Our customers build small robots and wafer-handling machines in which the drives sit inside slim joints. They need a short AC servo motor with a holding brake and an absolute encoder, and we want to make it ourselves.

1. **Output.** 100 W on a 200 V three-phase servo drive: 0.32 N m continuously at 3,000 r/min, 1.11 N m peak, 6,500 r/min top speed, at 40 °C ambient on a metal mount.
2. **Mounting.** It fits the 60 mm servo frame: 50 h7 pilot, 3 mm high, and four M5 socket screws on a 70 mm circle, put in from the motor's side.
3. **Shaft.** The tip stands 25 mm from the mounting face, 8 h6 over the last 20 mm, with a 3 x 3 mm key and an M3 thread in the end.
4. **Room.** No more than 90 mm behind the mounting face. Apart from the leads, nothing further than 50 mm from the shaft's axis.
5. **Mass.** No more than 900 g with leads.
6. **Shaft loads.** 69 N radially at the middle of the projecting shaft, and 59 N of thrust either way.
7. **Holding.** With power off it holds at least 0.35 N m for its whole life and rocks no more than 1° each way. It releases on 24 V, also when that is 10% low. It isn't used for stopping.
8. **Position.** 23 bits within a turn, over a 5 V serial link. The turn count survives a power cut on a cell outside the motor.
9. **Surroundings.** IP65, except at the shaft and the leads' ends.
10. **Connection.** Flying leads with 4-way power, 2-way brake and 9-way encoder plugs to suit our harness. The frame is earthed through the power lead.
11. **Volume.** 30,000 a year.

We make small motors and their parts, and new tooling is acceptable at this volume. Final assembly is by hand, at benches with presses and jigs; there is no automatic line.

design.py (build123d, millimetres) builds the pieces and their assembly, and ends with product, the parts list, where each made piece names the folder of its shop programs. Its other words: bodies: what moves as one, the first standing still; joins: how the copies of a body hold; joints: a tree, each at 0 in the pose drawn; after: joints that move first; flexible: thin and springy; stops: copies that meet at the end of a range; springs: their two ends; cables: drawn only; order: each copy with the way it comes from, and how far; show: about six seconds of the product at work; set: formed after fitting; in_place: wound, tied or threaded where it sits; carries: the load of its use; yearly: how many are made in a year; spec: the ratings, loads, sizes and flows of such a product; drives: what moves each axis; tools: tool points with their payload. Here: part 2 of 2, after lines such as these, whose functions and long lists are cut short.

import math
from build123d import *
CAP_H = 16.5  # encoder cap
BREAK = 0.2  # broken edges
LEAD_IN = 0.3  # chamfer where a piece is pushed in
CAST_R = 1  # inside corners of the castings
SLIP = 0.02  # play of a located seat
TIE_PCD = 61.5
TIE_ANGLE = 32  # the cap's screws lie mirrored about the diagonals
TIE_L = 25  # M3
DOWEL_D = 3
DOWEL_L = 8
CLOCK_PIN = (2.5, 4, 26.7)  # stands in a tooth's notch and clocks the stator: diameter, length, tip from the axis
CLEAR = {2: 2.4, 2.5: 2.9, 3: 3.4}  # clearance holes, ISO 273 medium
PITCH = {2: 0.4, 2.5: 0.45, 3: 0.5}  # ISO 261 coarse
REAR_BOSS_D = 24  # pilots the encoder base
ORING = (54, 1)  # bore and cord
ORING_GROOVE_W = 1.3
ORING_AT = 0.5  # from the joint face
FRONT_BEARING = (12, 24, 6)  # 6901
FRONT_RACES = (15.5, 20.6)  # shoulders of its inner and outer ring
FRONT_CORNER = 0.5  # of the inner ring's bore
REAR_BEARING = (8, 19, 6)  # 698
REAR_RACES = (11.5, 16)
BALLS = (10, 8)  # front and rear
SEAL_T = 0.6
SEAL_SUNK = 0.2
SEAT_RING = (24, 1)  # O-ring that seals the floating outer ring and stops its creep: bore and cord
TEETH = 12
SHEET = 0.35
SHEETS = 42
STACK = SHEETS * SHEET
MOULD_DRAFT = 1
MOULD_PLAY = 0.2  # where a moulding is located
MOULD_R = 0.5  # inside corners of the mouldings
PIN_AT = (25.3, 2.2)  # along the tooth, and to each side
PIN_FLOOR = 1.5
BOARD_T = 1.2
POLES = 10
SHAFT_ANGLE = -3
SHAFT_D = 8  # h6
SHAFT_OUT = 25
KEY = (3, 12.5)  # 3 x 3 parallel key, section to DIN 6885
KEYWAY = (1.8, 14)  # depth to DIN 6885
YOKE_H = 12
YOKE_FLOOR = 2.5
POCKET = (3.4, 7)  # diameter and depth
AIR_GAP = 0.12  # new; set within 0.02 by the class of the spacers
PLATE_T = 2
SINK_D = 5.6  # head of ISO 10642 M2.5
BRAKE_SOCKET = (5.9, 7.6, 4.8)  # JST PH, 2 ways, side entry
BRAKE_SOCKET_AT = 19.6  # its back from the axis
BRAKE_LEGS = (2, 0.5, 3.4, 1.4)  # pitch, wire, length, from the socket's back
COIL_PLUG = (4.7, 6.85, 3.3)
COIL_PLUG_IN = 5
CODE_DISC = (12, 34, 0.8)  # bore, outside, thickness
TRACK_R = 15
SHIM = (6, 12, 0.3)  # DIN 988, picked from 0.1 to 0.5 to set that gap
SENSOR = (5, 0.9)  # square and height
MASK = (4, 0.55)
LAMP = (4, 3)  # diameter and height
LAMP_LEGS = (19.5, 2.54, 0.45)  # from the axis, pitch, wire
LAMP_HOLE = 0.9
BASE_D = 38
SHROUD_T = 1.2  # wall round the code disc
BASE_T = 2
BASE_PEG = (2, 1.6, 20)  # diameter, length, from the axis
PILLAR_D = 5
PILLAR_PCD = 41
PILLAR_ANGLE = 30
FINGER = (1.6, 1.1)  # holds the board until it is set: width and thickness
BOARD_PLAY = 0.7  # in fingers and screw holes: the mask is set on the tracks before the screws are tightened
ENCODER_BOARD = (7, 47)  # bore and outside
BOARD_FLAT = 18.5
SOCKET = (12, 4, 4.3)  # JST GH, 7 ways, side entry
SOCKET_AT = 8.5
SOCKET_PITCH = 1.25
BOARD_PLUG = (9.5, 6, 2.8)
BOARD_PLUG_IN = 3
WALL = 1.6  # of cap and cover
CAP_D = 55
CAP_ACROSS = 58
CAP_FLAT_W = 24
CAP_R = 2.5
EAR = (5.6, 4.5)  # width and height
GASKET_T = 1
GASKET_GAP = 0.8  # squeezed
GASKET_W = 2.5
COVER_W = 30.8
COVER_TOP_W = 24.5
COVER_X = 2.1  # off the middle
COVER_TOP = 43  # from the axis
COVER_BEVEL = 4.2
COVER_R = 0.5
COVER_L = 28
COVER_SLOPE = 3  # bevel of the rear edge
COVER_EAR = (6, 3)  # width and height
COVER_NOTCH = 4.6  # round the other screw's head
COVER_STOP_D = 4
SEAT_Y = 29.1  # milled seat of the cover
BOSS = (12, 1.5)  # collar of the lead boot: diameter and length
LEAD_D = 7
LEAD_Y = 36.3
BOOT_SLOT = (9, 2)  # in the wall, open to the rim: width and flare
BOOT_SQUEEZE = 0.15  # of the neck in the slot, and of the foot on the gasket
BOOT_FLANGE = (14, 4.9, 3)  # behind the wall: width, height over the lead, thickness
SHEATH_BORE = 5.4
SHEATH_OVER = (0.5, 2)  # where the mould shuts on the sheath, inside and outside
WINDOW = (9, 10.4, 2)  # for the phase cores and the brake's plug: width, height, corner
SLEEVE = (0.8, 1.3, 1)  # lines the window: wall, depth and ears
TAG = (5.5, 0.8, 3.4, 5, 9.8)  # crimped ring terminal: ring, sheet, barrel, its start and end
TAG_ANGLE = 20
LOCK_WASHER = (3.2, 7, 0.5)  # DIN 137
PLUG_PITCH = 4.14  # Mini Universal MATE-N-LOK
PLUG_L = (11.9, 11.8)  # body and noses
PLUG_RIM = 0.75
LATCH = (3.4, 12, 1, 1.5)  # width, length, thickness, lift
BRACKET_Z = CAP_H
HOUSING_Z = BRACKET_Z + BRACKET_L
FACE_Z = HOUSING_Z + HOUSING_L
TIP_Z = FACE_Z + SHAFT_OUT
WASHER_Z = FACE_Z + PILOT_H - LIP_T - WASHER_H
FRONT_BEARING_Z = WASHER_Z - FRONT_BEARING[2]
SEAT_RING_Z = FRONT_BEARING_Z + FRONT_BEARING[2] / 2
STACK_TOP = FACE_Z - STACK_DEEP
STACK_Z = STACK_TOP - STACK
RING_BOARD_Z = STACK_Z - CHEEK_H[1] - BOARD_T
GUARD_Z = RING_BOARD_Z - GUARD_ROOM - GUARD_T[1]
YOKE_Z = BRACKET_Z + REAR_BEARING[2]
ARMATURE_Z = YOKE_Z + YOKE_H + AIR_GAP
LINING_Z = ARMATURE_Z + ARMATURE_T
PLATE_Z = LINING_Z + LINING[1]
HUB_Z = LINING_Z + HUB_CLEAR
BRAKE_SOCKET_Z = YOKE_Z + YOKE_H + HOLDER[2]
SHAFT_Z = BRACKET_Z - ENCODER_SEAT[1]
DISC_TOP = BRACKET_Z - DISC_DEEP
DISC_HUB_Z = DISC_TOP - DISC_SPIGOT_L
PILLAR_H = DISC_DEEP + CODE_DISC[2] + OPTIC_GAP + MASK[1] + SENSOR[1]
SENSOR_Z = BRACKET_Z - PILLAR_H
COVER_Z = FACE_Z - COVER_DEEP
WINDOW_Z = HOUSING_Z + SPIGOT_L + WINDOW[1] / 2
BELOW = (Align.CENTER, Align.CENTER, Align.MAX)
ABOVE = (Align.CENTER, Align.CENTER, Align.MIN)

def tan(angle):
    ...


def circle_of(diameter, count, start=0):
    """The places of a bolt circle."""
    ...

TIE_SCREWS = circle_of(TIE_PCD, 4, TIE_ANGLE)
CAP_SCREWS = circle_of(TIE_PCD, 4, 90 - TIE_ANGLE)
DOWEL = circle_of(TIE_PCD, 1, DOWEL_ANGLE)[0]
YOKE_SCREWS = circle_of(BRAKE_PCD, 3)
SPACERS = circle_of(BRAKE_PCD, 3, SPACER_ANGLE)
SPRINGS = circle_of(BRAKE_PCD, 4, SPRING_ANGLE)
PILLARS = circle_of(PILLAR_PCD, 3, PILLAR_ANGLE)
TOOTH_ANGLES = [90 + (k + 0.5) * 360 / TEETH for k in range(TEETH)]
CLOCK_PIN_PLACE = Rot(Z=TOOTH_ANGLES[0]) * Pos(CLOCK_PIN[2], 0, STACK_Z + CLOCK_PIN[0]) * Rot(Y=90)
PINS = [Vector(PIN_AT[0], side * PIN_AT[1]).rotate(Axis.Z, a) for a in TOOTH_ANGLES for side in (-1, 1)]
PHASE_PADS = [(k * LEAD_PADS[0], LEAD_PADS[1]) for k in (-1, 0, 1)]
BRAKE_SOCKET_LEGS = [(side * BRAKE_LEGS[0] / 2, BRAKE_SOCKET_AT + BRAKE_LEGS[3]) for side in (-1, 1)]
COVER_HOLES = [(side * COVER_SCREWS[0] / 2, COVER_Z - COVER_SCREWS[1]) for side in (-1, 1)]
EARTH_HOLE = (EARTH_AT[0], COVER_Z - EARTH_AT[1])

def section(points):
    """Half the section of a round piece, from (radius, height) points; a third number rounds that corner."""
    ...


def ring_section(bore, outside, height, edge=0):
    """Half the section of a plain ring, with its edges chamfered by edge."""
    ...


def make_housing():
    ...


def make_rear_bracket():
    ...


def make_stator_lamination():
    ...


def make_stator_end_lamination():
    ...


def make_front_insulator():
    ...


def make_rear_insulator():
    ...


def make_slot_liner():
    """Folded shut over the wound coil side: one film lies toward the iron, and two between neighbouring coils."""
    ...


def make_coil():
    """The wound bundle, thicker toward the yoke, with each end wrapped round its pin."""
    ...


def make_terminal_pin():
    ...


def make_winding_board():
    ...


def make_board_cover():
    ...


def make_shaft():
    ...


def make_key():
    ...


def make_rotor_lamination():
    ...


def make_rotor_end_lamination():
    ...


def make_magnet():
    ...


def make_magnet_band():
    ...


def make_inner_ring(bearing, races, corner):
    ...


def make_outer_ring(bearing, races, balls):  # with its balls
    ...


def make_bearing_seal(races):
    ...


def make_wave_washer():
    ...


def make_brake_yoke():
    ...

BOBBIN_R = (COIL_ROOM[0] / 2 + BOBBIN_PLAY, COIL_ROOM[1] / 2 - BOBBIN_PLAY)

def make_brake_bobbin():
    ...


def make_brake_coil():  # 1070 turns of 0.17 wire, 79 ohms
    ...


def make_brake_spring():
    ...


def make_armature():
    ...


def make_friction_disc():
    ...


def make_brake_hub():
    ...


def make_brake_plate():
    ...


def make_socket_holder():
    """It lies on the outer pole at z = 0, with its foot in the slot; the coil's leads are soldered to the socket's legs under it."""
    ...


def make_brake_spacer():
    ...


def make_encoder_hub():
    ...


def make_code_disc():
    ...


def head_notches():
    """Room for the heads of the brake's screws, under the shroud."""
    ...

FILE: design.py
def make_encoder_base():
    """It lies on the bracket at z = 0; the pillars rise toward the board, and a shroud between them keeps lead and cores off the disc."""
    rim, high = (ENCODER_BOARD[1] + BOARD_PLAY) / 2, PILLAR_H - LEAD_IN
    lean = high * tan(MOULD_DRAFT)
    with BuildPart() as base:
        revolve(section([(0, 0), (BASE_D / 2, 0), (BASE_D / 2 - lean, high), (BASE_D / 2 - SHROUD_T + lean, high), (BASE_D / 2 - SHROUD_T, BASE_T, LEAD_IN), (0, BASE_T)]))
        with BuildSketch(Plane.XY.offset(high)):  # the shroud is open at lamp and sensor
            with Locations((BASE_D / 2, 0)):
                Rectangle(2 * LAMP[0], LAMP[0] + 3)
        extrude(amount=BASE_T - high, taper=MOULD_DRAFT, mode=Mode.SUBTRACT)
        with BuildSketch():
            with Locations((TRACK_R + 2, 0)):
                SlotOverall(2 * (BASE_PEG[2] - TRACK_R), LAMP[0] + 2)
        extrude(amount=BASE_T, taper=MOULD_DRAFT)
        add(head_notches(), mode=Mode.SUBTRACT)
        Cylinder((REAR_BOSS_D + MOULD_PLAY) / 2, BASE_T, align=ABOVE, mode=Mode.SUBTRACT)
        with BuildSketch():
            with Locations(*PILLARS):
                Circle(PILLAR_D / 2)
            with PolarLocations(PILLAR_PCD / 2, len(PILLARS), PILLAR_ANGLE):
                Rectangle(rim + FINGER[1] - PILLAR_PCD / 2, FINGER[0], align=(Align.MIN, Align.CENTER))
        extrude(amount=PILLAR_H + BOARD_T, taper=MOULD_DRAFT)
        with Locations((0, 0, PILLAR_H)):  # the board drops in between the fingers
            Cone(rim, rim + 0.1, BOARD_T, align=ABOVE, mode=Mode.SUBTRACT)
        with Locations(*PILLARS):
            Cone(CLEAR[2] / 2, CLEAR[2] / 2 - 0.1, PILLAR_H, align=ABOVE, mode=Mode.SUBTRACT)
        with BuildSketch(Plane.XY.offset(BASE_T)):  # cup for the lamp, open toward its legs
            with Locations((TRACK_R, 0)):
                Circle(LAMP[0] / 2 + 1)
                Circle((LAMP[0] + MOULD_PLAY) / 2, mode=Mode.SUBTRACT)
                Rectangle(LAMP[0], LAMP_LEGS[1] + 0.8, align=(Align.MIN, Align.CENTER), mode=Mode.SUBTRACT)
        extrude(amount=BASE_T)
        with Locations((BASE_PEG[2], 0)):
            Cone(BASE_PEG[0] / 2 - 0.1, BASE_PEG[0] / 2, BASE_PEG[1], align=BELOW)
    return base.part


def make_encoder_lamp():
    reach, pitch, wire = LAMP_LEGS[0] - TRACK_R, *LAMP_LEGS[1:]
    with BuildPart() as lamp:
        Cylinder(LAMP[0] / 2, LAMP[1], align=ABOVE)
        fillet(lamp.edges().sort_by(Axis.Z)[-1], LAMP[0] / 4)
        with Locations(*[(reach, side * pitch / 2) for side in (-1, 1)]):
            Box(reach, wire, wire, align=(Align.MAX, Align.CENTER, Align.MIN))
            Box(wire, wire, PILLAR_H - BASE_T + BOARD_T + 1, align=ABOVE)
    return lamp.part


def make_encoder_board():
    with BuildPart() as board:
        with BuildSketch():
            Circle(ENCODER_BOARD[1] / 2)
            with Locations((0, BOARD_FLAT)):
                Rectangle(ENCODER_BOARD[1], ENCODER_BOARD[1], align=(Align.CENTER, Align.MIN), mode=Mode.SUBTRACT)
            Circle(ENCODER_BOARD[0] / 2, mode=Mode.SUBTRACT)
            with Locations(*PILLARS):
                Circle((2 + BOARD_PLAY) / 2, mode=Mode.SUBTRACT)
            with Locations(*[(LAMP_LEGS[0], side * LAMP_LEGS[1] / 2) for side in (-1, 1)]):
                Circle(LAMP_HOLE / 2, mode=Mode.SUBTRACT)
        extrude(amount=BOARD_T)
    return board.part


def make_chip(size):
    with BuildPart() as chip:
        Box(size[0], size[0], size[1], align=ABOVE)
    return chip.part


def socket_body(size, plug, depth):
    """It stands on z = 0, with its mouth toward +y."""
    with BuildPart() as socket:
        Box(*size, align=ABOVE)
        with Locations((0, size[1] / 2 - depth, size[2] / 2)):
            Box(plug[0] - SLIP, plug[1], plug[2] - SLIP, align=(Align.CENTER, Align.MIN, Align.CENTER), mode=Mode.SUBTRACT)
            with Locations((0, 0, plug[2] / 2)):  # keyway
                Box(2.1, plug[1], 0.7, align=(Align.CENTER, Align.MIN, Align.CENTER), mode=Mode.SUBTRACT)
    return socket.part


def make_encoder_socket():
    return socket_body(SOCKET, BOARD_PLUG, BOARD_PLUG_IN)


def make_brake_socket():
    pitch, wire, length, back = BRAKE_LEGS
    with BuildPart() as socket:
        add(socket_body(BRAKE_SOCKET, COIL_PLUG, COIL_PLUG_IN))
        with Locations(*[(side * pitch / 2, back - BRAKE_SOCKET[1] / 2) for side in (-1, 1)]):
            Box(wire, wire, length, align=BELOW)
    return socket.part


def make_inner_plug(size):
    with BuildPart() as plug:
        Box(*size, align=(Align.CENTER, Align.MIN, Align.CENTER))
        with Locations((0, 0, size[2] / 2)):  # key
            Box(2, size[1], 0.6, align=(Align.CENTER, Align.MIN, Align.CENTER))
    return plug.part


# ================================================================ covers
def cap_outline(inset=0):
    """Round, with four flats that lie flush with the body."""
    with BuildSketch() as outline:
        Circle(CAP_D / 2 - inset)
        with PolarLocations(0, 2, angular_range=180):
            Rectangle(CAP_ACROSS - 2 * inset, CAP_FLAT_W - 2 * inset)
        fillet(outline.vertices().filter_by(lambda v: math.hypot(v.X, v.Y) > CAP_D / 2 - inset + 0.01), max(CAP_R - inset, CAST_R))
    return outline.sketch


CAP_RIM = CAP_H - GASKET_GAP
LEAD_H = LEAD_Y - SEAT_Y
BOOT_FOOT = LEAD_H - GASKET_GAP  # from the lead's middle to the rim of cover or cap
BOOT_LEAN = BOOT_FOOT * tan(MOULD_DRAFT)
CAP_LEAD_Z = CAP_RIM - BOOT_FOOT


def boot_slot(more=0):
    """Round about the lead, and flared toward the rim, which lies toward -y."""
    r, foot = BOOT_SLOT[0] / 2 + more, BOOT_FOOT + more
    flare = r + foot * tan(BOOT_SLOT[1])
    with BuildSketch() as slot:
        with BuildLine():
            ThreePointArc((r, 0), (0, r), (-r, 0))
            Polyline((-r, 0), (-flare, -foot), (flare, -foot), (r, 0))
        make_face()
    return slot.sketch


CAP_SLOT = Plane(origin=(0, 0, CAP_LEAD_Z), x_dir=(1, 0, 0), z_dir=(0, 1, 0))
COVER_SLOT = Plane(origin=(0, 0, LEAD_H), x_dir=(-1, 0, 0), z_dir=(0, 1, 0))


def make_encoder_cap():
    with BuildPart() as cap:
        extrude(Pos(Z=CAP_RIM) * cap_outline(), amount=-CAP_RIM, taper=MOULD_DRAFT)
        chamfer(cap.faces().sort_by(Axis.Z)[0].edges(), CAST_R)
        with BuildSketch(Plane.XY.offset(CAP_RIM)):
            with PolarLocations(TIE_PCD / 2 - EAR[0] / 2, len(CAP_SCREWS), 90 - TIE_ANGLE):
                SlotCenterToCenter(EAR[0], EAR[0])
        extrude(amount=GASKET_GAP - EAR[1], taper=MOULD_DRAFT)
        extrude(Pos(Z=CAP_RIM) * cap_outline(WALL), amount=WALL - CAP_RIM, taper=MOULD_DRAFT, mode=Mode.SUBTRACT)
        fillet(cap.edges().filter_by_position(Axis.Z, WALL - SLIP, WALL + SLIP), MOULD_R)
        with Locations(*[(x, y, CAP_H) for x, y in CAP_SCREWS]):
            Cylinder(EAR[0] / 2 - BREAK, GASKET_GAP, align=BELOW)  # stops the gasket's squeeze
            Cylinder(CLEAR[2.5] / 2, EAR[1], align=BELOW, mode=Mode.SUBTRACT)
        extrude(CAP_SLOT * boot_slot(), amount=CAP_ACROSS, mode=Mode.SUBTRACT)
    return cap.part


def cap_gasket_outline():
    with BuildSketch() as outline:
        add(cap_outline())
        add(cap_outline(GASKET_W), mode=Mode.SUBTRACT)
    return outline.sketch


def make_cap_gasket():
    with BuildPart() as gasket:
        extrude(cap_gasket_outline(), amount=GASKET_T)
    return gasket.part


COVER_H = COVER_TOP - SEAT_Y
EAR_SCREW, NOTCH_SCREW = [(x - COVER_X, COVER_Z - z) for x, z in COVER_HOLES]


def screw_notch(width):
    with BuildSketch() as notch:
        SlotCenterPoint((NOTCH_SCREW[0] + COVER_W / 4, NOTCH_SCREW[1]), NOTCH_SCREW, width)
    return notch.sketch


def cover_body(inset):
    """The cover's outside, or with its wall as inset the room in it. z = 0 is the seat, y runs back from the front."""
    side, knee, top = COVER_W / 2 - inset, COVER_H - COVER_BEVEL - inset / 3, COVER_H - inset
    half = [(side, GASKET_GAP), (side - knee * tan(MOULD_DRAFT), knee), (COVER_TOP_W / 2 - inset / 2, top)]
    lean, back = (top - GASKET_GAP) * tan(MOULD_DRAFT), COVER_L - inset
    with BuildPart() as body:
        with BuildSketch(Plane.XZ):
            Polygon(*half, *[(-x, z) for x, z in half[::-1]], align=None)
        extrude(amount=-COVER_L)
        with BuildSketch(Plane.YZ):
            Polygon((inset, GASKET_GAP), (back, GASKET_GAP), (back - lean, knee), (back - COVER_SLOPE + inset / 2, top), (inset + lean, top), align=None)
        extrude(amount=COVER_W, both=True, mode=Mode.INTERSECT)
        fillet(body.edges().filter_by(lambda e: e.center().Z > GASKET_GAP + SLIP), COVER_R)
        extrude(Pos(Z=COVER_H) * screw_notch(COVER_NOTCH + 2 * inset + 2 * COVER_H * tan(MOULD_DRAFT)),
                amount=-COVER_H if inset else COVER_EAR[1] - COVER_H, taper=MOULD_DRAFT, mode=Mode.SUBTRACT)
    return body.part


def make_lead_cover():
    with BuildPart() as cover:
        add(cover_body(0))
        with BuildSketch(Plane.XY.offset(GASKET_GAP)):
            SlotCenterPoint((-COVER_W / 2, EAR_SCREW[1]), EAR_SCREW, COVER_EAR[0])
        extrude(amount=COVER_EAR[1] - GASKET_GAP, taper=MOULD_DRAFT)
        add(cover_body(WALL), mode=Mode.SUBTRACT)
        extrude(COVER_SLOT * boot_slot(), amount=2 * WALL, mode=Mode.SUBTRACT)
        with Locations(EAR_SCREW, NOTCH_SCREW):
            Cylinder(COVER_STOP_D / 2, GASKET_GAP, align=ABOVE)  # stops the gasket's squeeze
            Cylinder(CLEAR[2] / 2, COVER_EAR[1], align=ABOVE, mode=Mode.SUBTRACT)
    return cover.part


def cover_gasket_outline():
    with BuildSketch() as outline:
        Rectangle(COVER_W, COVER_L, align=(Align.CENTER, Align.MIN))
        add(screw_notch(COVER_NOTCH), mode=Mode.SUBTRACT)
        with BuildSketch(mode=Mode.SUBTRACT):
            with Locations((0, COVER_L / 2)):
                RectangleRounded(COVER_W - 2 * GASKET_W, COVER_L - 2 * GASKET_W, CAST_R)
            add(screw_notch(COVER_NOTCH + 2 * GASKET_W), mode=Mode.SUBTRACT)
    return outline.sketch


def make_cover_gasket():
    with BuildPart() as gasket:
        extrude(cover_gasket_outline(), amount=GASKET_T)
    return gasket.part


BOOT_FACE = Plane(origin=(0, 0, 0), x_dir=(0, 0, 1), z_dir=(-1, 0, 0))
SHEATH = (-WALL - BOOT_FLANGE[2] - SHEATH_OVER[0], BOSS[1] + SHEATH_OVER[1])


def make_lead_boot():
    """Moulded on the sheath, which runs along x. The wall, x = -WALL to 0, is caught between collar and flange, and the foot stands on the gasket."""
    wide, high, thick = BOOT_FLANGE
    with BuildPart() as boot:
        with BuildSketch(Plane.YZ):
            Circle(BOSS[0] / 2)
        extrude(amount=BOSS[1])
        fillet(boot.edges().sort_by(Axis.X)[-1], COVER_R)
        extrude(BOOT_FACE * boot_slot(BOOT_SQUEEZE), amount=WALL)
        with BuildSketch(BOOT_FACE.offset(WALL)):
            with Locations((0, high)):
                RectangleRounded(wide, high + BOOT_FOOT + BOOT_SQUEEZE, MOULD_R, align=(Align.CENTER, Align.MAX))
        extrude(amount=thick)
        add(lead_end(), mode=Mode.SUBTRACT)
    return boot.part


def make_window_sleeve():
    """Keeps the cores off the window's edges; its ears lie on the seat, z = 0."""
    (wide, high, corner), (wall, deep, ear) = WINDOW, SLEEVE
    with BuildPart() as sleeve:
        with BuildSketch():
            RectangleRounded(wide + 2 * ear, high, corner)
        extrude(amount=wall)
        with BuildSketch():
            RectangleRounded(*WINDOW)
        extrude(amount=-deep)
        with BuildSketch():
            RectangleRounded(wide - 2 * wall, high - 2 * wall, corner - wall)
        extrude(amount=deep, both=True, mode=Mode.SUBTRACT)
    return sleeve.part


# ================================================================ standard parts
def lead_end():
    """The end of a lead, as far as the boot's mould holds it."""
    with BuildPart() as lead:
        with BuildSketch(Plane.YZ.offset(SHEATH[0])):
            Circle(LEAD_D / 2)
        extrude(amount=SHEATH[1] - SHEATH[0])
    return lead.part


def make_sheath():
    with BuildPart() as sheath:
        add(lead_end())
        with BuildSketch(Plane.YZ):  # filled by the cores
            Circle(SHEATH_BORE / 2)
        extrude(amount=LEAD_D, both=True, mode=Mode.SUBTRACT)
    return sheath.part


def make_earth_tag():
    """It lies on z = 0, and the core leaves toward -y."""
    ring, sheet, barrel, start, end = TAG
    with BuildPart() as tag:
        with BuildSketch():
            Circle(ring / 2)
            Rectangle(barrel - sheet, end, align=(Align.CENTER, Align.MAX))
            Circle(LOCK_WASHER[0] / 2, mode=Mode.SUBTRACT)
        extrude(amount=sheet)
        with BuildSketch(Plane.XZ.offset(start)):
            with Locations((0, barrel / 2)):
                Circle(barrel / 2)
                Circle(barrel / 2 - sheet - SLIP, mode=Mode.SUBTRACT)
        extrude(amount=end - start)
    return tag.part


def make_washer(size):
    with BuildPart() as washer:
        revolve(ring_section(*size))
    return washer.part


def plug_ways(columns, rows):
    """(x, z) of each contact in a plug that lies on z = 0."""
    return [((c - (columns - 1) / 2) * PLUG_PITCH, PLUG_RIM + (r + 0.5) * PLUG_PITCH) for r in range(rows) for c in range(columns)]


def make_plug(columns, rows):
    """The wires enter at y = 0; the keyed noses point along +y."""
    wide, high = (n * PLUG_PITCH + 2 * PLUG_RIM for n in (columns, rows))
    with BuildPart() as plug:
        Box(wide, PLUG_L[0], high, align=(Align.CENTER, Align.MIN, Align.MIN))
        with BuildSketch(Plane.XZ.offset(-PLUG_L[0])) as noses:
            with Locations(*plug_ways(columns, rows)):
                Rectangle(PLUG_PITCH - 0.6, PLUG_PITCH - 0.6)
                Circle(PLUG_PITCH / 4, mode=Mode.SUBTRACT)
            chamfer(noses.vertices().group_by(Axis.Y)[0], PLUG_RIM)
        extrude(amount=-PLUG_L[1])
        with Locations((0, PLUG_L[0] - 2, high)):
            Box(LATCH[0], 2, LATCH[3], align=ABOVE)
            with Locations((0, 1, LATCH[3])):
                Box(*LATCH[:3], align=ABOVE)
    return plug.part


def make_screw(d, length, head, height, edge, key):
    """Head on z = 0, shank downward; key is the hexagon socket's size, or 0 for a cross recess."""
    with BuildPart() as screw:
        revolve(section([(0, -length), (0.38 * d, -length), (d / 2, 0.12 * d - length), (d / 2, 0), (head / 2, 0), (head / 2, height, edge), (0, height)]))
        with BuildSketch(Plane.XY.offset(height)):
            if key:
                RegularPolygon(key / 2, 6, major_radius=False)
            else:
                with PolarLocations(0, 2, angular_range=180):
                    Rectangle(0.9 * d, 0.22 * d)
        extrude(amount=-0.55 * height, mode=Mode.SUBTRACT)
    return screw.part


def make_socket_screw(d, length):  # ISO 4762
    return make_screw(d, length, {2.5: 4.5, 3: 5.5}[d], d, 0.1 * d, {2.5: 2, 3: 2.5}[d])


def make_button_screw(d, length):  # ISO 7380
    return make_screw(d, length, 1.9 * d, 0.55 * d, 0.45 * d, d - 1)


def make_pan_screw(d, length):  # ISO 7045
    return make_screw(d, length, {2: 4, 3: 5.6}[d], 0.8 * d, 0.4 * d, 0)


def make_countersunk_screw(d, length):  # ISO 10642
    with BuildPart() as screw:
        revolve(section([(0, -length), (0.4 * d, -length), (d / 2, 0.1 * d - length), (d / 2, (d - SINK_D) / 2), (SINK_D / 2, 0), (0, 0)]))
        with BuildSketch():
            RegularPolygon((d - 1) / 2, 6, major_radius=False)
        extrude(amount=-0.4 * d, mode=Mode.SUBTRACT)
    return screw.part


def make_dowel(d, length):  # ISO 2338
    with BuildPart() as dowel:
        Cylinder(d / 2, length, align=ABOVE)
        chamfer(dowel.edges().filter_by(GeomType.CIRCLE), BREAK)
    return dowel.part


def make_o_ring(bore, cord):
    with BuildPart() as ring:
        Torus((bore + cord) / 2, cord / 2)
    return ring.part


# ================================================================ places
FLIP = Rot(Y=180)
SIDE = Rot(X=-90)  # z points along +y, and y down the motor
TURNED = Rot(Z=SHAFT_ANGLE)
COVER = Pos(COVER_X, SEAT_Y, COVER_Z) * SIDE
SENSOR_SIDE = Pos(Z=SENSOR_Z) * FLIP
SOCKET_PLACE = SENSOR_SIDE * Pos(0, SOCKET_AT, BOARD_T) * Rot(Z=180)  # its mouth faces away from the lead
BOARD_PLUG_PLACE = SOCKET_PLACE * Pos(0, SOCKET[1] / 2 - BOARD_PLUG_IN, SOCKET[2] / 2)
BRAKE_SOCKET_PLACE = Pos(0, BRAKE_SOCKET_AT + BRAKE_SOCKET[1] / 2, BRAKE_SOCKET_Z)  # its mouth faces the window
COIL_PLUG_PLACE = BRAKE_SOCKET_PLACE * Pos(0, BRAKE_SOCKET[1] / 2 - COIL_PLUG_IN, BRAKE_SOCKET[2] / 2)
POWER_BOOT = Pos(COVER_X, LEAD_Y, COVER_Z - BOOT_LEAN) * Rot(X=-MOULD_DRAFT) * Rot(Y=-90)
ENCODER_BOOT = Pos(0, CAP_ACROSS / 2 - BOOT_LEAN, CAP_LEAD_Z) * Rot(X=-90 - MOULD_DRAFT) * Rot(Y=-90)
EARTH = Pos(EARTH_HOLE[0], SEAT_Y, EARTH_HOLE[1]) * SIDE * Rot(Z=-TAG_ANGLE)
TOOTH_PLACES = [Rot(Z=a) for a in TOOTH_ANGLES]
POWER_PLUG = Location((84, 30, 0), (0, 0, 180))
BRAKE_PLUG = Location((98, 30, 0), (0, 0, 180))
ENCODER_PLUG = Location((-96, 30, 0), (0, 0, 180))

if __name__ == "__main__":
    stator_lamination, rotor_lamination, magnet = make_stator_lamination(), make_rotor_lamination(), make_magnet()
    front_insulator, rear_insulator, liner, coil, pin = make_front_insulator(), make_rear_insulator(), make_slot_liner(), make_coil(), make_terminal_pin()
    front_seal, rear_seal, spring, spacer = make_bearing_seal(FRONT_RACES), make_bearing_seal(REAR_RACES), make_brake_spring(), make_brake_spacer()
    stator_end, boot = make_stator_end_lamination(), make_lead_boot()
    assembly = Compound(children=[
        Pos(Z=HOUSING_Z) * make_housing(),  # Housing-1
        Pos(Z=BRACKET_Z) * make_rear_bracket(),  # Rear bracket-1
        Pos(*DOWEL, HOUSING_Z - DOWEL_L / 2) * make_dowel(DOWEL_D, DOWEL_L),  # Dowel-1
        CLOCK_PIN_PLACE * make_dowel(*CLOCK_PIN[:2]),  # Clocking pin-1
        Pos(Z=HOUSING_Z + ORING_AT + ORING_GROOVE_W / 2) * make_o_ring(*ORING),  # O-ring-1
        Pos(Z=SEAT_RING_Z) * make_o_ring(*SEAT_RING),  # Bearing O-ring-1
        *[Pos(x, y, BRACKET_Z) * FLIP * make_socket_screw(3, TIE_L) for x, y in TIE_SCREWS],  # Tie screw
        *[tooth * Pos(Z=STACK_Z + k * SHEET) * stator_lamination for tooth in TOOTH_PLACES for k in range(SHEETS - 1)],  # Stator lamination
        *[tooth * Pos(Z=STACK_TOP - SHEET) * stator_end for tooth in TOOTH_PLACES],  # Stator end lamination
        *[tooth * Pos(Z=STACK_TOP) * front_insulator for tooth in TOOTH_PLACES],  # Front insulator
        *[tooth * Pos(Z=STACK_Z) * Rot(X=180) * rear_insulator for tooth in TOOTH_PLACES],  # Rear insulator
        *[tooth * Pos(Z=STACK_Z + STACK / 2) * Rot(X=a) * liner for tooth in TOOTH_PLACES for a in (180, 0)],  # Slot liner
        *[tooth * Pos(Z=STACK_Z + STACK / 2) * coil for tooth in TOOTH_PLACES],  # Coil
        *[Pos(p.X, p.Y, STACK_Z - PIN_FLOOR) * FLIP * pin for p in PINS],  # Terminal pin
        Pos(Z=RING_BOARD_Z) * make_winding_board(),  # Winding board-1
        Pos(Z=GUARD_Z) * make_board_cover(),  # Board cover-1
        TURNED * Pos(Z=SHAFT_Z) * make_shaft(),  # Shaft-1
        TURNED * Pos(0, SHAFT_D / 2 - KEYWAY[0], TIP_Z - KEYWAY[1] + KEY[1]) * make_key(),  # Key-1
        *[TURNED * Pos(Z=STACK_Z + k * SHEET) * rotor_lamination for k in range(SHEETS - 1)],  # Rotor lamination
        TURNED * Pos(Z=STACK_TOP - SHEET) * make_rotor_end_lamination(),  # Rotor end lamination-1
        *[TURNED * Rot(Z=k * 360 / POLES) * Pos(Z=STACK_Z) * magnet for k in range(POLES)],  # Magnet
        Pos(Z=STACK_Z) * make_magnet_band(),  # Magnet band-1
        Pos(Z=FRONT_BEARING_Z) * make_inner_ring(FRONT_BEARING, FRONT_RACES, FRONT_CORNER),  # Front bearing inner ring-1
        Pos(Z=FRONT_BEARING_Z) * make_outer_ring(FRONT_BEARING, FRONT_RACES, BALLS[0]),  # Front bearing outer ring-1
        *[Pos(Z=z) * front_seal for z in (FRONT_BEARING_Z + SEAL_SUNK, WASHER_Z - SEAL_SUNK - SEAL_T)],  # Front bearing seal
        Pos(Z=WASHER_Z) * make_wave_washer(),  # Wave washer-1
        Pos(Z=BRACKET_Z) * make_inner_ring(REAR_BEARING, REAR_RACES, LEAD_IN),  # Rear bearing inner ring-1
        Pos(Z=BRACKET_Z) * make_outer_ring(REAR_BEARING, REAR_RACES, BALLS[1]),  # Rear bearing outer ring-1
        *[Pos(Z=z) * rear_seal for z in (BRACKET_Z + SEAL_SUNK, YOKE_Z - SEAL_SUNK - SEAL_T)],  # Rear bearing seal
        Pos(Z=YOKE_Z) * make_brake_yoke(),  # Brake yoke-1
        *[Pos(x, y, BRACKET_Z) * FLIP * make_socket_screw(3, 10) for x, y in YOKE_SCREWS],  # Yoke screw
        Pos(Z=YOKE_Z + YOKE_FLOOR) * make_brake_bobbin(),  # Brake bobbin-1
        Pos(Z=YOKE_Z + YOKE_FLOOR) * make_brake_coil(),  # Brake coil-1
        *[Pos(x, y, YOKE_Z + YOKE_H - POCKET[1]) * spring for x, y in SPRINGS],  # Brake spring
        *[Pos(x, y, YOKE_Z + YOKE_H) * spacer for x, y in SPACERS],  # Brake spacer
        Pos(Z=ARMATURE_Z) * make_armature(),  # Armature-1
        TURNED * Pos(Z=LINING_Z) * make_friction_disc(),  # Friction disc-1
        TURNED * Pos(Z=HUB_Z) * make_brake_hub(),  # Brake hub-1
        Pos(Z=PLATE_Z) * make_brake_plate(),  # Brake plate-1
        *[Pos(x, y, PLATE_Z + PLATE_T) * make_countersunk_screw(2.5, 12) for x, y in SPACERS],  # Brake screw
        Pos(Z=YOKE_Z + YOKE_H) * make_socket_holder(),  # Socket holder-1
        BRAKE_SOCKET_PLACE * make_brake_socket(),  # Brake socket-1
        COIL_PLUG_PLACE * make_inner_plug(COIL_PLUG),  # Coil plug-1
        Pos(Z=BRACKET_Z) * FLIP * make_encoder_base(),  # Encoder base-1
        Pos(-TRACK_R, 0, BRACKET_Z - BASE_T) * FLIP * make_encoder_lamp(),  # Encoder lamp-1
        Pos(Z=BRACKET_Z - SHIM[2]) * make_washer(SHIM),  # Encoder shim-1
        Pos(Z=DISC_HUB_Z) * make_encoder_hub(),  # Encoder hub-1
        Pos(Z=DISC_TOP - CODE_DISC[2]) * make_code_disc(),  # Code disc-1
        Pos(Z=DISC_HUB_Z) * FLIP * make_button_screw(3, 8),  # Hub screw-1
        SENSOR_SIDE * make_encoder_board(),  # Encoder board-1
        Pos(-TRACK_R, 0, SENSOR_Z) * make_chip(SENSOR),  # Encoder sensor-1
        Pos(-TRACK_R, 0, SENSOR_Z + SENSOR[1]) * make_chip(MASK),  # Encoder mask-1
        SOCKET_PLACE * make_encoder_socket(),  # Encoder socket-1
        BOARD_PLUG_PLACE * make_inner_plug(BOARD_PLUG),  # Board plug-1
        *[Pos(x, y, SENSOR_Z - BOARD_T) * FLIP * make_pan_screw(2, 12) for x, y in PILLARS],  # Board screw
        Pos(Z=CAP_H - GASKET_T) * make_cap_gasket(),  # Cap gasket-1
        Location() * make_encoder_cap(),  # Encoder cap-1
        *[Pos(x, y, CAP_H - EAR[1]) * FLIP * make_socket_screw(2.5, 8) for x, y in CAP_SCREWS],  # Cap screw
        *[place * boot for place in (POWER_BOOT, ENCODER_BOOT)],  # Lead boot
        POWER_BOOT * make_sheath(),  # Power lead-1
        ENCODER_BOOT * make_sheath(),  # Encoder lead-1
        Pos(0, SEAT_Y, WINDOW_Z) * SIDE * make_window_sleeve(),  # Window sleeve-1
        COVER * make_cover_gasket(),  # Cover gasket-1
        COVER * make_lead_cover(),  # Lead cover-1

        *[Pos(x, SEAT_Y + COVER_EAR[1], z) * SIDE * make_pan_screw(2, 6) for x, z in COVER_HOLES],  # Cover screw
        EARTH * make_earth_tag(),  # Earth tag-1
        EARTH * Pos(Z=TAG[1]) * make_washer(LOCK_WASHER),  # Earth washer-1
        EARTH * Pos(Z=TAG[1] + LOCK_WASHER[2]) * make_pan_screw(3, 5),  # Earth screw-1
        POWER_PLUG * make_plug(2, 2),  # Power plug-1
        BRAKE_PLUG * make_plug(2, 1),  # Brake plug-1
        ENCODER_PLUG * make_plug(3, 3),  # Encoder plug-1
    ])


# ================================================================ leads
def way(point, direction, place=Location()):
    """A point of a cable's way on the frame, and its heading there."""
    start, end = ((place * Pos(p)).position for p in (Vector(point), Vector(point) + Vector(direction)))
    return ["frame", [round(v, 2) for v in start], [round(v, 3) for v in (end - start).normalized()]]


def core(d, colour, *through):
    return {"d": d, "finish": f"{colour} plastic", "through": list(through)}


UP, DOWN, OUT, IN, LEFT, RIGHT = (0, 0, 1), (0, 0, -1), (0, 1, 0), (0, -1, 0), (-1, 0, 0), (1, 0, 0)
PHASE_D, BRAKE_CORE_D, SIGNAL_D = 1.4, 0.8, 0.8  # 0.5, 0.13 and 0.13 mm2; the cores run on through the sheaths
LEAD_BEND = 25  # radius of the power lead's loop
POWER_END = Location((88, 56, 5), (0, 0, 180))
ENCODER_END = Location((-96, 56, 6), (0, 0, 180))
BUNDLE = [(0, 0), *circle_of(3.6, 6)]  # cores in a sheath
PHASE_COLOURS, SIGNAL_COLOURS = ("red", "white", "black"), ("red", "black", "pink", "yellow", "blue", "purple", "green")
LOOP_X, LOOP_Z = 7.5, 3.8  # service loop in the cap: it lifts off far enough to unplug
BOSS_Z = COVER_Z + BOSS[1]
UNDER_BOARD = RING_BOARD_Z - PHASE_D / 2
EARTH_LOOP = (-10, SEAT_Y + 2.7, LEAD_Y + 2.7, 43, 53.5)  # its far side, its two levels and its two ends: the earth core goes taut last
PAST_BOARD = (BASE_D / 2 + 1.4, SENSOR_Z - BOARD_T - 0.5)  # where the encoder's cores dive under the board


def into(boot, across, up):
    """A core's way through the sheath in a boot."""
    return [way((x, up, -across), RIGHT, boot) for x in SHEATH]


def earth_loop():
    side, low, high, back, front = EARTH_LOOP
    return [way((0, low, front), LEFT), way((side + 5, low, front), LEFT), way((side, low, (back + front) / 2), DOWN), way((side + 3, (low + high) / 2, back), (0.8, 1, 0)), way((side + 8, high, back + 4.5), (0.7, 0, 1))]


leads = [
    {"d": LEAD_D, "finish": "black rubber", "through": [
        way((SHEATH[1], 0, 0), RIGHT, POWER_BOOT), way((4.2, LEAD_Y + LEAD_BEND * (1 - math.sqrt(0.5)), BOSS_Z + SHEATH_OVER[1] + LEAD_BEND * math.sqrt(0.5)), (0.3, 1, 1)),
        way((9.5, LEAD_Y + LEAD_BEND, BOSS_Z + SHEATH_OVER[1] + LEAD_BEND), (0.45, 1, 0)), way((34, 90, 64), (1, 0.5, -1.3)), way((72, 90, 20), (1, -0.6, -0.9)), way((0, 0, 0), OUT, POWER_END)]},
    {"d": LEAD_D, "finish": "black rubber", "through": [way((SHEATH[1], 0, 0), RIGHT, ENCODER_BOOT), way((4.5, 72, 4), OUT), way((-42, 108, 4), LEFT), way((0, 0, 0), OUT, ENCODER_END)]},
    *[core(PHASE_D, colour, way((x, y, UNDER_BOARD), (-x / 4, 1, 0)), way((x / 2, PIN_AT[0], UNDER_BOARD), OUT), way((x / 2, SEAT_Y, UNDER_BOARD), OUT), *into(POWER_BOOT, x * 0.4, -0.8)) for colour, (x, y) in zip(PHASE_COLOURS, PHASE_PADS)],
    core(PHASE_D, "green", way((0, -TAG[4], TAG[2] / 2), IN, EARTH), *earth_loop(), *into(POWER_BOOT, -1.4, 1)),
    *[core(BRAKE_CORE_D, "yellow", way((x, BOBBIN_R[1] - BREAK, YOKE_Z + YOKE_H - 3.5), OUT), way((x, y, BRAKE_SOCKET_Z - BRAKE_LEGS[2]), UP)) for x, y in BRAKE_SOCKET_LEGS],
    *[core(BRAKE_CORE_D, "yellow", way((x, COIL_PLUG[1], 0), OUT, COIL_PLUG_PLACE), way((COVER_X + x, LEAD_Y + 3, UNDER_BOARD + 2), UP), *into(POWER_BOOT, 0.9 + x / 2, 1.4)) for x, _ in BRAKE_SOCKET_LEGS],
    *[core(PHASE_D, colour, way((x, 0, z), OUT, POWER_END), way((px, 0, pz), OUT, POWER_PLUG)) for colour, (x, z), (px, pz) in zip((*PHASE_COLOURS, "green"), (BUNDLE[6], BUNDLE[1], BUNDLE[0], BUNDLE[2]), plug_ways(2, 2))],
    *[core(BRAKE_CORE_D, "yellow", way((x, 0, z), OUT, POWER_END), way((px, 0, pz), OUT, BRAKE_PLUG)) for (x, z), (px, pz) in zip((BUNDLE[4], BUNDLE[5]), plug_ways(2, 1))],
    *[core(SIGNAL_D, colour, way((pin, BOARD_PLUG[1], 0), OUT, BOARD_PLUG_PLACE), way((LOOP_X, pin - LOOP_X, LOOP_Z), RIGHT), way((2 * LOOP_X - pin, 2, LOOP_Z), OUT),
           way((LOOP_X + 3 - pin, 11, LOOP_Z), (-0.9, 1, 0)), way((1.5 - 0.7 * pin, PAST_BOARD[0], PAST_BOARD[1] + z / 2), (-1, 1, 1.9 + z / 2)), *into(ENCODER_BOOT, -x, -z))
      for colour, pin, (x, z) in zip(SIGNAL_COLOURS, [(k - 3) * SOCKET_PITCH for k in range(len(BUNDLE))], sorted(BUNDLE))],
    *[core(SIGNAL_D, colour, way((x, 0, z), OUT, ENCODER_END), way((px, 0, pz), OUT, ENCODER_PLUG)) for colour, (x, z), (px, pz) in zip(SIGNAL_COLOURS, sorted(BUNDLE, key=lambda p: (round(p[1]), p[0])), [plug_ways(3, 3)[k] for k in (0, 2, 3, 4, 5, 6, 8)])],
]


# ================================================================ product
def copies(name, count, first=1):
    return [f"{name}-{k}" for k in range(first, first + count)]


def put(names, direction, travel):
    return {"put": [names] if isinstance(names, str) else names, "from": list(direction), "travel": travel}


def thread(d, start, end):
    return {"male": False, "d": d, "pitch": PITCH[d], "from": start, "to": end}


def tooth_stack(t):
    return [*copies("Stator lamination", SHEETS - 1, t * (SHEETS - 1) + 1), f"Stator end lamination-{t + 1}"]


def interlocked(stack):
    return [[a, b, "press"] for a, b in zip(stack, stack[1:])]


def stacked(name, stack):
    """A stack leaves its die finished: each blank is pressed into the one before."""
    return {"group": name, "steps": [put(sheet, DOWN, 3) for sheet in stack[::-1]]}


def tooth_joins(t):
    stack, pins = tooth_stack(t), copies("Terminal pin", 2, 2 * t + 1)
    coil, front, rear = (f"{name}-{t + 1}" for name in ("Coil", "Front insulator", "Rear insulator"))
    return [*interlocked(stack),
            [stack[-1], "Housing-1", "glue"],  # the twelve whole stacks, hooked by their tongues, are shrunk in as a ring with retaining compound
            [f"Slot liner-{2 * t + 2}", f"Slot liner-{(2 * t + 2) % (2 * TEETH) + 1}", "glue"], [front, stack[-1], "glue"], [rear, stack[0], "glue"],  # the wound ring is varnished on its mandrel
            *[[liner, coil, "glue"] for liner in copies("Slot liner", 2, 2 * t + 1)],
            [coil, front, "glue"], [coil, rear, "glue"],
            *[join for pin in pins for join in ([rear, pin, "overmould"], [pin, coil, "solder"], [pin, "Winding board-1", "solder"])]]


def insulator_group(t):
    return {"group": f"pinned insulator {t + 1}", "steps": [{"put": copies("Terminal pin", 2, 2 * t + 1)}, put(f"Rear insulator-{t + 1}", UP, 8)]}  # moulded round the pins


def tooth_group(t):
    flank = Vector(0, 1).rotate(Axis.Z, TOOTH_ANGLES[t])
    return {"group": f"tooth {t + 1}", "steps": [
        {"put": [f"@stack {t + 1}"]}, put(f"Front insulator-{t + 1}", UP, 8), put(f"@pinned insulator {t + 1}", DOWN, 8),
        put(f"Slot liner-{2 * t + 1}", -flank, 8), put(f"Slot liner-{2 * t + 2}", flank, 8),
        {"put": [f"Coil-{t + 1}"], "in_place": "wound"}]}  # the liners are folded shut after it


CORE = [*copies("Rotor lamination", SHEETS - 1), "Rotor end lamination-1"]
FRONT_SEALS, REAR_SEALS = copies("Front bearing seal", 2), copies("Rear bearing seal", 2)
LOCKED = [("Hub screw", 1, "Shaft-1"), ("Brake screw", 3, "Brake yoke-1"), ("Yoke screw", 3, "Brake yoke-1"), ("Tie screw", 4, "Housing-1"),
          ("Cover screw", 2, "Housing-1"), ("Board screw", 3, "Rear bracket-1"), ("Cap screw", 4, "Rear bracket-1")]
FRONT_UNIT, REAR_UNIT = "deep groove ball bearing 6901-2RS, clearance C3, 12 x 24 x 6", "deep groove ball bearing 698-2RS, clearance MC4, 8 x 19 x 6"
RACE = {"material": "bearing steel 100Cr6", "finish": "bright steel"}
SEAL = {"material": "rubber NBR", "finish": "#141c48 rubber"}
BLACK = {"material": "PBT-GF30 V0", "finish": "#1c1c1c plastic"}

product = {
    "name": "Flat AC servo motor, 100 W, with brake and absolute encoder",
    "yearly": 30000,
    "pieces": {
        "Housing": {"folder": "housing", "material": "aluminium A380", "finish": "aluminium"},
        "Rear bracket": {"folder": "rear_bracket", "material": "aluminium A380", "finish": "aluminium"},
        "Stator lamination": {"folder": "stator_lamination", "material": "electrical steel M270-35A", "finish": "grey steel"},
        "Stator end lamination": {"folder": "stator_end_lamination", "material": "electrical steel M270-35A", "finish": "grey steel"},
        "Front insulator": {"folder": "front_insulator", "material": "PBT-GF30 V0", "finish": "#e8e2d0 plastic"},
        "Rear insulator": {"folder": "rear_insulator", "material": "PBT-GF30 V0", "finish": "#e8e2d0 plastic"},
        "Slot liner": {"folder": "slot_liner", "material": "PET", "finish": "white plastic", "set": True},
        "Terminal pin": {"folder": "terminal_pin", "material": "brass C260", "finish": "tinned"},
        "Winding board": {"folder": "winding_board", "material": "FR4", "finish": "green plastic"},
        "Board cover": {"folder": "board_cover", "material": "PBT-GF30 V0", "finish": "#e8e2d0 plastic"},
        "Shaft": {"folder": "shaft", "material": "steel C45", "finish": "bright steel"},
        "Rotor lamination": {"folder": "rotor_lamination", "material": "electrical steel M270-35A", "finish": "grey steel"},
        "Rotor end lamination": {"folder": "rotor_end_lamination", "material": "electrical steel M270-35A", "finish": "grey steel"},
        "Brake yoke": {"folder": "brake_yoke", "material": "sintered steel", "finish": "grey steel"},
        "Brake bobbin": {"folder": "brake_bobbin", "material": "PBT-GF30 V0", "finish": "#e8e2d0 plastic"},
        "Brake spring": {"folder": "brake_spring", "material": "spring steel", "finish": "bright steel"},
        "Brake spacer": {"folder": "brake_spacer", "material": "cold-heading steel C10C", "finish": "bright steel"},
        "Armature": {"folder": "armature", "material": "steel DC01", "finish": "grey steel"},
        "Friction disc": {"folder": "friction_disc", "material": "bakelite", "finish": "#5a4632 plastic"},
        "Brake hub": {"folder": "brake_hub", "material": "sintered steel", "finish": "grey steel"},
        "Brake plate": {"folder": "brake_plate", "material": "steel DC01", "finish": "grey steel"},
        "Socket holder": {"folder": "socket_holder", "material": "PBT-GF30 V0", "finish": "#e8e2d0 plastic"},
        "Encoder base": {"folder": "encoder_base", "material": "PPS-GF40", "finish": "black plastic"},
        "Encoder hub": {"folder": "encoder_hub", "material": "aluminium 6061-T6", "finish": "aluminium"},
        "Encoder board": {"folder": "encoder_board", "material": "FR4", "finish": "green plastic"},
        "Encoder cap": {"folder": "encoder_cap", **BLACK},
        "Cap gasket": {"folder": "cap_gasket", "material": "rubber NBR", "finish": "black rubber"},
        "Lead cover": {"folder": "lead_cover", **BLACK},
        "Cover gasket": {"folder": "cover_gasket", "material": "rubber NBR", "finish": "black rubber"},
        "Lead boot": {"folder": "lead_boot", "material": "TPU", "finish": "black rubber"},
        "Window sleeve": {"folder": "window_sleeve", "material": "rubber NBR", "finish": "black rubber"},
        "Coil": {"bought": "enamelled copper wire 0.236, grade 2, class F, 160 turns wound on the stator tooth", "material": "copper", "finish": "copper", "grams": 3.7},
        "Brake coil": {"bought": "enamelled copper wire 0.17, 1070 turns wound as brake coil 24 V 7 W", "material": "copper", "finish": "copper", "grams": 21},
        "Magnet": {"bought": "NdFeB N42SH arc magnet 7.7 x 2.8 x 14.7, nickel plated", "material": "NdFeB", "finish": "nickel", "grams": 2.3},
        "Magnet band": {"bought": "glass-fibre banding tape 0.2, epoxy impregnated", "material": "glass fibre", "finish": "#c9b36a plastic", "grams": 0.5},
        "Key": {"bought": "parallel key DIN6885 AB 3 x 3 x 12.5, one end round, steel C45", "material": "steel C45", "finish": "bright steel", "grams": 0.9},
        "Front bearing inner ring": {"bought": FRONT_UNIT, **RACE, "grams": 3.3},
        "Front bearing outer ring": {"bought": FRONT_UNIT, **RACE, "grams": 6.8},
        "Front bearing seal": {"bought": FRONT_UNIT, **SEAL, "grams": 0.15},
        "Rear bearing inner ring": {"bought": REAR_UNIT, **RACE, "grams": 2.1},
        "Rear bearing outer ring": {"bought": REAR_UNIT, **RACE, "grams": 4.9},
        "Rear bearing seal": {"bought": REAR_UNIT, **SEAL, "grams": 0.1},
        "Wave washer": {"bought": "wave spring washer for bearing 6901, 23.8 x 19.8 x 0.3, free height 1.5, 30 N at 0.8", "material": "spring steel", "finish": "blackened steel", "grams": 0.32, "flexible": True},
        "Encoder shim": {"bought": "shim ring DIN988 6 x 12 x 0.3", "material": "steel", "finish": "bright steel", "grams": 0.2},
        "Code disc": {"bought": "encoder code disc 34 x 12 x 0.8, chrome on glass, absolute tracks", "material": "glass", "finish": "chrome", "grams": 1.6},
        "Encoder mask": {"bought": "encoder reticle 4 x 4 x 0.55, chrome on glass", "material": "glass", "finish": "clear", "grams": 0.02},
        "Encoder sensor": {"bought": "optical encoder sensor, phased photodiode array, QFN32 5 x 5", "finish": "black plastic", "grams": 0.07},
        "Encoder lamp": {"bought": "infrared LED 850 nm 20 mA with collimating lens, formed legs", "finish": "clear", "grams": 0.2},
        "Encoder socket": {"bought": "JST GH socket SM07B-GHS-TB, 7 ways, 1 A", "material": "PA6", "finish": "#efe8d4 plastic", "grams": 0.25},
        "Board plug": {"bought": "JST GH plug GHR-07V-S, 7 ways, 1 A", "material": "PA6", "finish": "white plastic", "grams": 0.2},
        "Brake socket": {"bought": "JST PH socket S2B-PH-K-S, 2 ways, 2 A", "material": "PA6", "finish": "#efe8d4 plastic", "grams": 0.15},
        "Coil plug": {"bought": "JST PH plug PHR-2, 2 ways, 2 A", "material": "PA6", "finish": "white plastic", "grams": 0.1},
        "Power plug": {"bought": "Mini Universal MATE-N-LOK plug 172167-1, 4 ways, 600 V 7 A", "material": "PA6", "finish": "#efe8d4 plastic", "grams": 2.5},
        "Brake plug": {"bought": "Mini Universal MATE-N-LOK plug 172165-1, 2 ways, 600 V 7 A", "material": "PA6", "finish": "#efe8d4 plastic", "grams": 1.4},
        "Encoder plug": {"bought": "Mini Universal MATE-N-LOK plug 172169-1, 9 ways, 600 V 6 A", "material": "PA6", "finish": "#efe8d4 plastic", "grams": 4.5},
        "Power lead": {"bought": "PUR motor cable 7, 4 x 0.5 + 2 x 0.13 mm2, 600 V", "material": "TPU", "finish": "black rubber", "grams": 0.6},  # the length in its boot; the rest is among the cables
        "Encoder lead": {"bought": "PUR encoder cable 7, three shielded pairs of 0.13 mm2", "material": "TPU", "finish": "black rubber", "grams": 0.5},
        "Earth tag": {"bought": "crimp ring terminal 1.25-3 for the earth core, M3", "material": "copper, tinned", "finish": "tinned", "grams": 0.5},
        "O-ring": {"bought": "ORING 54x1", "material": "rubber NBR"},
        "Bearing O-ring": {"bought": "ORING 24x1", "material": "rubber NBR"},
        "Dowel": {"bought": "ISO2338 3x8"},
        "Clocking pin": {"bought": "ISO2338 2.5x4"},
        "Tie screw": {"bought": "ISO4762 M3x25", "finish": "blackened steel"},
        "Yoke screw": {"bought": "ISO4762 M3x10", "finish": "blackened steel"},
        "Brake screw": {"bought": "ISO10642 M2.5x12", "finish": "blackened steel"},
        "Hub screw": {"bought": "ISO7380 M3x8", "finish": "blackened steel"},
        "Board screw": {"bought": "ISO7045 M2x12"},
        "Cap screw": {"bought": "ISO4762 M2.5x8", "finish": "blackened steel"},
        "Cover screw": {"bought": "ISO7045 M2x6", "finish": "blackened steel"},
        "Earth washer": {"bought": "DIN137 M3"},
        "Earth screw": {"bought": "ISO7045 M3x5"},
    },
    "bodies": {
        "frame": ["Housing-1"],
        "rotor": ["Shaft-1", "Key-1", *CORE, *copies("Magnet", POLES), "Magnet band-1", "Front bearing inner ring-1", "Rear bearing inner ring-1", "Brake hub-1", "Encoder shim-1", "Encoder hub-1", "Code disc-1", "Hub screw-1"],
        "armature": ["Armature-1"],
        "friction disc": ["Friction disc-1"],
    },
    "joins": [
        *[join for t in range(TEETH) for join in tooth_joins(t)],
        ["Clocking pin-1", "Housing-1", "press"], ["Board cover-1", "Winding board-1", "glue"],
        *interlocked(CORE), *[[sheet, "Shaft-1", "press"] for sheet in CORE],
        *[join for magnet in copies("Magnet", POLES) for join in ([magnet, CORE[SHEETS // 2], "glue"], [magnet, "Magnet band-1", "glue"])],  # each magnet is bonded along the whole stack
        ["Key-1", "Shaft-1", "press"],  # tight between the keyway's flanks only
        ["Brake hub-1", "Shaft-1", "press"],
        ["Front bearing inner ring-1", "Shaft-1", "press"], ["Rear bearing inner ring-1", "Shaft-1", "press"],
        *[[seal, "Front bearing outer ring-1", "press"] for seal in FRONT_SEALS], *[[seal, "Rear bearing outer ring-1", "press"] for seal in REAR_SEALS],
        ["Rear bearing outer ring-1", "Rear bracket-1", "glue"], ["Dowel-1", "Rear bracket-1", "press"],
        ["Brake bobbin-1", "Brake yoke-1", "glue"], ["Brake coil-1", "Brake bobbin-1", "linked"],
        ["Socket holder-1", "Brake yoke-1", "glue"], ["Brake socket-1", "Socket holder-1", "glue"], ["Coil plug-1", "Brake socket-1", "press"],
        ["Code disc-1", "Encoder hub-1", "glue"],  # on its face only, with an elastic glue, so that the hub may grow
        ["Encoder lamp-1", "Encoder base-1", "glue"], ["Encoder lamp-1", "Encoder board-1", "solder"],
        ["Encoder sensor-1", "Encoder board-1", "solder"], ["Encoder mask-1", "Encoder sensor-1", "glue"],
        ["Encoder socket-1", "Encoder board-1", "solder"], ["Board plug-1", "Encoder socket-1", "press"],  # the plug's own latch holds it
        *[[screw, tapped, "glue"] for name, count, tapped in LOCKED for screw in copies(name, count)],  # medium thread lock; a key undoes it
        ["Window sleeve-1", "Housing-1", "glue"],  # bedded in silicone
        ["Lead boot-1", "Power lead-1", "overmould"], ["Lead boot-2", "Encoder lead-1", "overmould"],
        ["Lead boot-1", "Lead cover-1", "clamp"], ["Lead boot-2", "Encoder cap-1", "clamp"],  # the screws squeeze each neck between slot and gasket
    ],
    "joints": [
        {"name": "shaft", "type": "hinge", "on": "frame", "moves": "rotor", "at": [0, 0, FACE_Z], "axis": [0, 0, 1], "after": {"brake": AIR_GAP}},
        {"name": "brake", "type": "slide", "on": "frame", "moves": "armature", "at": [0, 0, ARMATURE_Z], "axis": [0, 0, -1], "range": [0, AIR_GAP]},  # the brake coil pulls it open
        {"name": "disc float", "type": "slide", "on": "rotor", "moves": "friction disc", "at": [0, 0, LINING_Z], "axis": [0, 0, -1], "range": [0, AIR_GAP], "after": {"brake": AIR_GAP}},
    ],
    "stops": [
        {"joint": "brake", "at": 0, "between": ["Armature-1", "Friction disc-1"]},
        {"joint": "brake", "at": AIR_GAP, "between": ["Armature-1", "Brake yoke-1"]},
        {"joint": "disc float", "at": 0, "between": ["Friction disc-1", "Brake plate-1"]},
        {"joint": "disc float", "at": AIR_GAP, "between": ["Friction disc-1", "Armature-1"]},
    ],
    "springs": [{"copy": name, "from": ["frame", [x, y, YOKE_Z + YOKE_H - POCKET[1]]], "to": ["armature", [x, y, ARMATURE_Z]]} for name, (x, y) in zip(copies("Brake spring", len(SPRINGS)), SPRINGS)],
    "drives": [
        {"joint": "shaft", "by": ["Coil-1", "Magnet-1"], "rated": 0.32, "peak": 1.11, "speed": 39000, "brake": True},  # all twelve coils on all ten magnets; at 100 C, 0.335 N m at 1.1 A rms and 1.14 at 5.5 A peak
    ],
    "tools": [{"on": "Shaft-1", "at": [0, 0, TIP_Z], "payload_kg": 6}],
    # The drive is a unit of its own: it holds the fuses, the overload trip and the stop circuit, which cuts U, V, W and the brake's rail.
    # Motor: 200 V three-phase, 1.1 A rms rated, 5.5 A peak; power plug, red, white and black cores of 0.5 mm2, winding board, pins, twelve coils in star.
    # Earth: power plug, green-yellow core with a slack loop, ring terminal, spring washer and its own screw in the housing.
    # Brake: 24 V DC 0.3 A from a supply of its own, switched by the drive's brake output; brake plug, two yellow cores in the power lead, coil plug, brake socket, brake coil.
    # Encoder: 5 V 0.1 A from the drive, 3.6 V from the cell in the outer cable, RS-485 pair and shield; encoder plug, seven cores, board plug, encoder board.
    "cables": leads,
    "order": [
        *[group for t in range(TEETH) for group in (stacked(f"stack {t + 1}", tooth_stack(t)), insulator_group(t), tooth_group(t))],
        {"group": "stator", "steps": [*[put(f"@tooth {t + 1}", UP, 30) for t in range(TEETH)], put("Winding board-1", DOWN, 8)]},
        {"group": "front", "steps": [
            {"put": ["Housing-1"]}, put("Clocking pin-1", Vector(1, 0).rotate(Axis.Z, TOOTH_ANGLES[0]), 8), put("@stator", DOWN, 50),  # the housing is hot for the stator, and cold for the rest
            put("Wave washer-1", DOWN, 50), put("Bearing O-ring-1", DOWN, 50),
            put("Window sleeve-1", OUT, 10), put("Board cover-1", DOWN, 25)]},  # the tested lead's phase cores are soldered in before the cover
        stacked("rotor core", CORE),
        {"group": "rotor", "steps": [
            {"put": ["Shaft-1"]}, put("@rotor core", DOWN, 60), put(copies("Magnet", POLES), DOWN, 60), {"put": ["Magnet band-1"], "in_place": "wound"},
            put("Brake hub-1", DOWN, 35), put(["Front bearing inner ring-1", "Front bearing outer ring-1", *FRONT_SEALS], UP, 35)]},
        {"group": "brake coil", "steps": [{"put": ["Brake bobbin-1"]}, {"put": ["Brake coil-1"], "in_place": "wound"}]},
        {"group": "brake socket", "steps": [{"put": ["Socket holder-1"]}, put("Brake socket-1", UP, 6)]},
        {"group": "brake", "steps": [
            {"put": ["Brake yoke-1"]}, put("@brake coil", UP, 15), put("@brake socket", UP, 10), put(copies("Brake spring", 4), UP, 12),
            put(copies("Brake spacer", 3), UP, 10),  # of the class that suits armature and disc as measured
            put("Armature-1", UP, 12), put("Friction disc-1", UP, 10), put("Brake plate-1", UP, 10), put(copies("Brake screw", 3), UP, 16)]},
        {"group": "bracket", "steps": [{"put": ["Rear bracket-1"]}, put("Dowel-1", UP, 10), put("O-ring-1", UP, 8)]},
        {"group": "encoder base", "steps": [{"put": ["Encoder base-1"]}, put("Encoder lamp-1", DOWN, 12)]},
        {"group": "encoder board", "steps": [{"put": ["Encoder board-1"]}, put("Encoder sensor-1", UP, 5), put("Encoder mask-1", UP, 5), put("Encoder socket-1", DOWN, 8)]},
        {"group": "power lead", "steps": [{"put": ["Power lead-1"]}, put("Lead boot-1", DOWN, 12)]},  # moulded on the sheath
        {"group": "encoder lead", "steps": [{"put": ["Encoder lead-1"]}, put("Lead boot-2", IN, 12)]},
        {"group": "cap", "steps": [{"put": ["Encoder cap-1"]}, put("@encoder lead", UP, 14)]},
        {"group": "lead cover", "steps": [{"put": ["Lead cover-1"]}, put("@power lead", IN, 14)]},
        {"put": ["@rotor"]},
        put("@brake", DOWN, 35),  # opened by 24 V at its socket, so that the free disc finds the hub, in view and without a press
        put(["Rear bearing inner ring-1", "Rear bearing outer ring-1", *REAR_SEALS], DOWN, 15),
        put("@bracket", DOWN, 30),
        put(copies("Yoke screw", 3), DOWN, 15),
        put("@front", UP, 75),  # on the guide of a jig that holds the shaft between centres, so that the magnets stay off the teeth
        put(copies("Tie screw", 4), DOWN, 30),
        put("@encoder base", DOWN, 12),
        put("Encoder shim-1", DOWN, 15),
        put("Encoder hub-1", DOWN, 15),
        put("Hub screw-1", DOWN, 12),
        put("Code disc-1", DOWN, 10),  # centred under a microscope on the turning shaft, to 0.005, then cured
        put("@encoder board", DOWN, 10),
        put(copies("Board screw", 3), DOWN, 18),  # tightened once the tracks' signals are in phase; the zero is then stored in the board
        {"put": ["Board plug-1"], "path": [[0, -4, 0], [0, 0, -8]]},
        put("Cap gasket-1", DOWN, 18),
        put("@cap", DOWN, 20),
        put(copies("Cap screw", 4), DOWN, 22),
        put("Coil plug-1", OUT, 14),
        put("Earth tag-1", OUT, 10),
        put("Earth washer-1", OUT, 10),
        put("Earth screw-1", OUT, 12),
        put("Cover gasket-1", OUT, 12),
        put("@lead cover", OUT, 15),
        put(copies("Cover screw", 2), OUT, 20),
        put("Key-1", OUT, 30),
        put(["Power plug-1", "Brake plug-1", "Encoder plug-1"], UP, 20),  # they come on their leads, crimped and tested
    ],
    "show": [
        {"move": {"brake": AIR_GAP, "disc float": AIR_GAP / 2}, "seconds": 0.4},
        {"move": {"shaft": 90}, "seconds": 0.8},
        {"move": {"shaft": -90}, "seconds": 1},
        {"move": {"shaft": 1080}, "seconds": 3.4, "steady": True},
        {"move": {"brake": 0, "disc float": 0}, "seconds": 0.4},
    ],
    "carries": [{"on": ["Shaft-1"], "newtons": 59}],
    "spec": {
        "grams": 790,
        "size": [None, None, TIP_Z],
        "volts": 200, "watts": 100,
        "ip": 65,  # except at the shaft, which has no oil seal, and at the leads' ends
        "mates": [["Housing-1", "PCD 70"], ["Shaft-1", "M3"]],
        "loads": [{"joint": "shaft", "newton_metres": 1.11}, {"on": "Shaft-1", "newtons": 69, "way": [1, 0, 0], "at": [0, 0, FACE_Z + SHAFT_OUT / 2]}],
    },
}
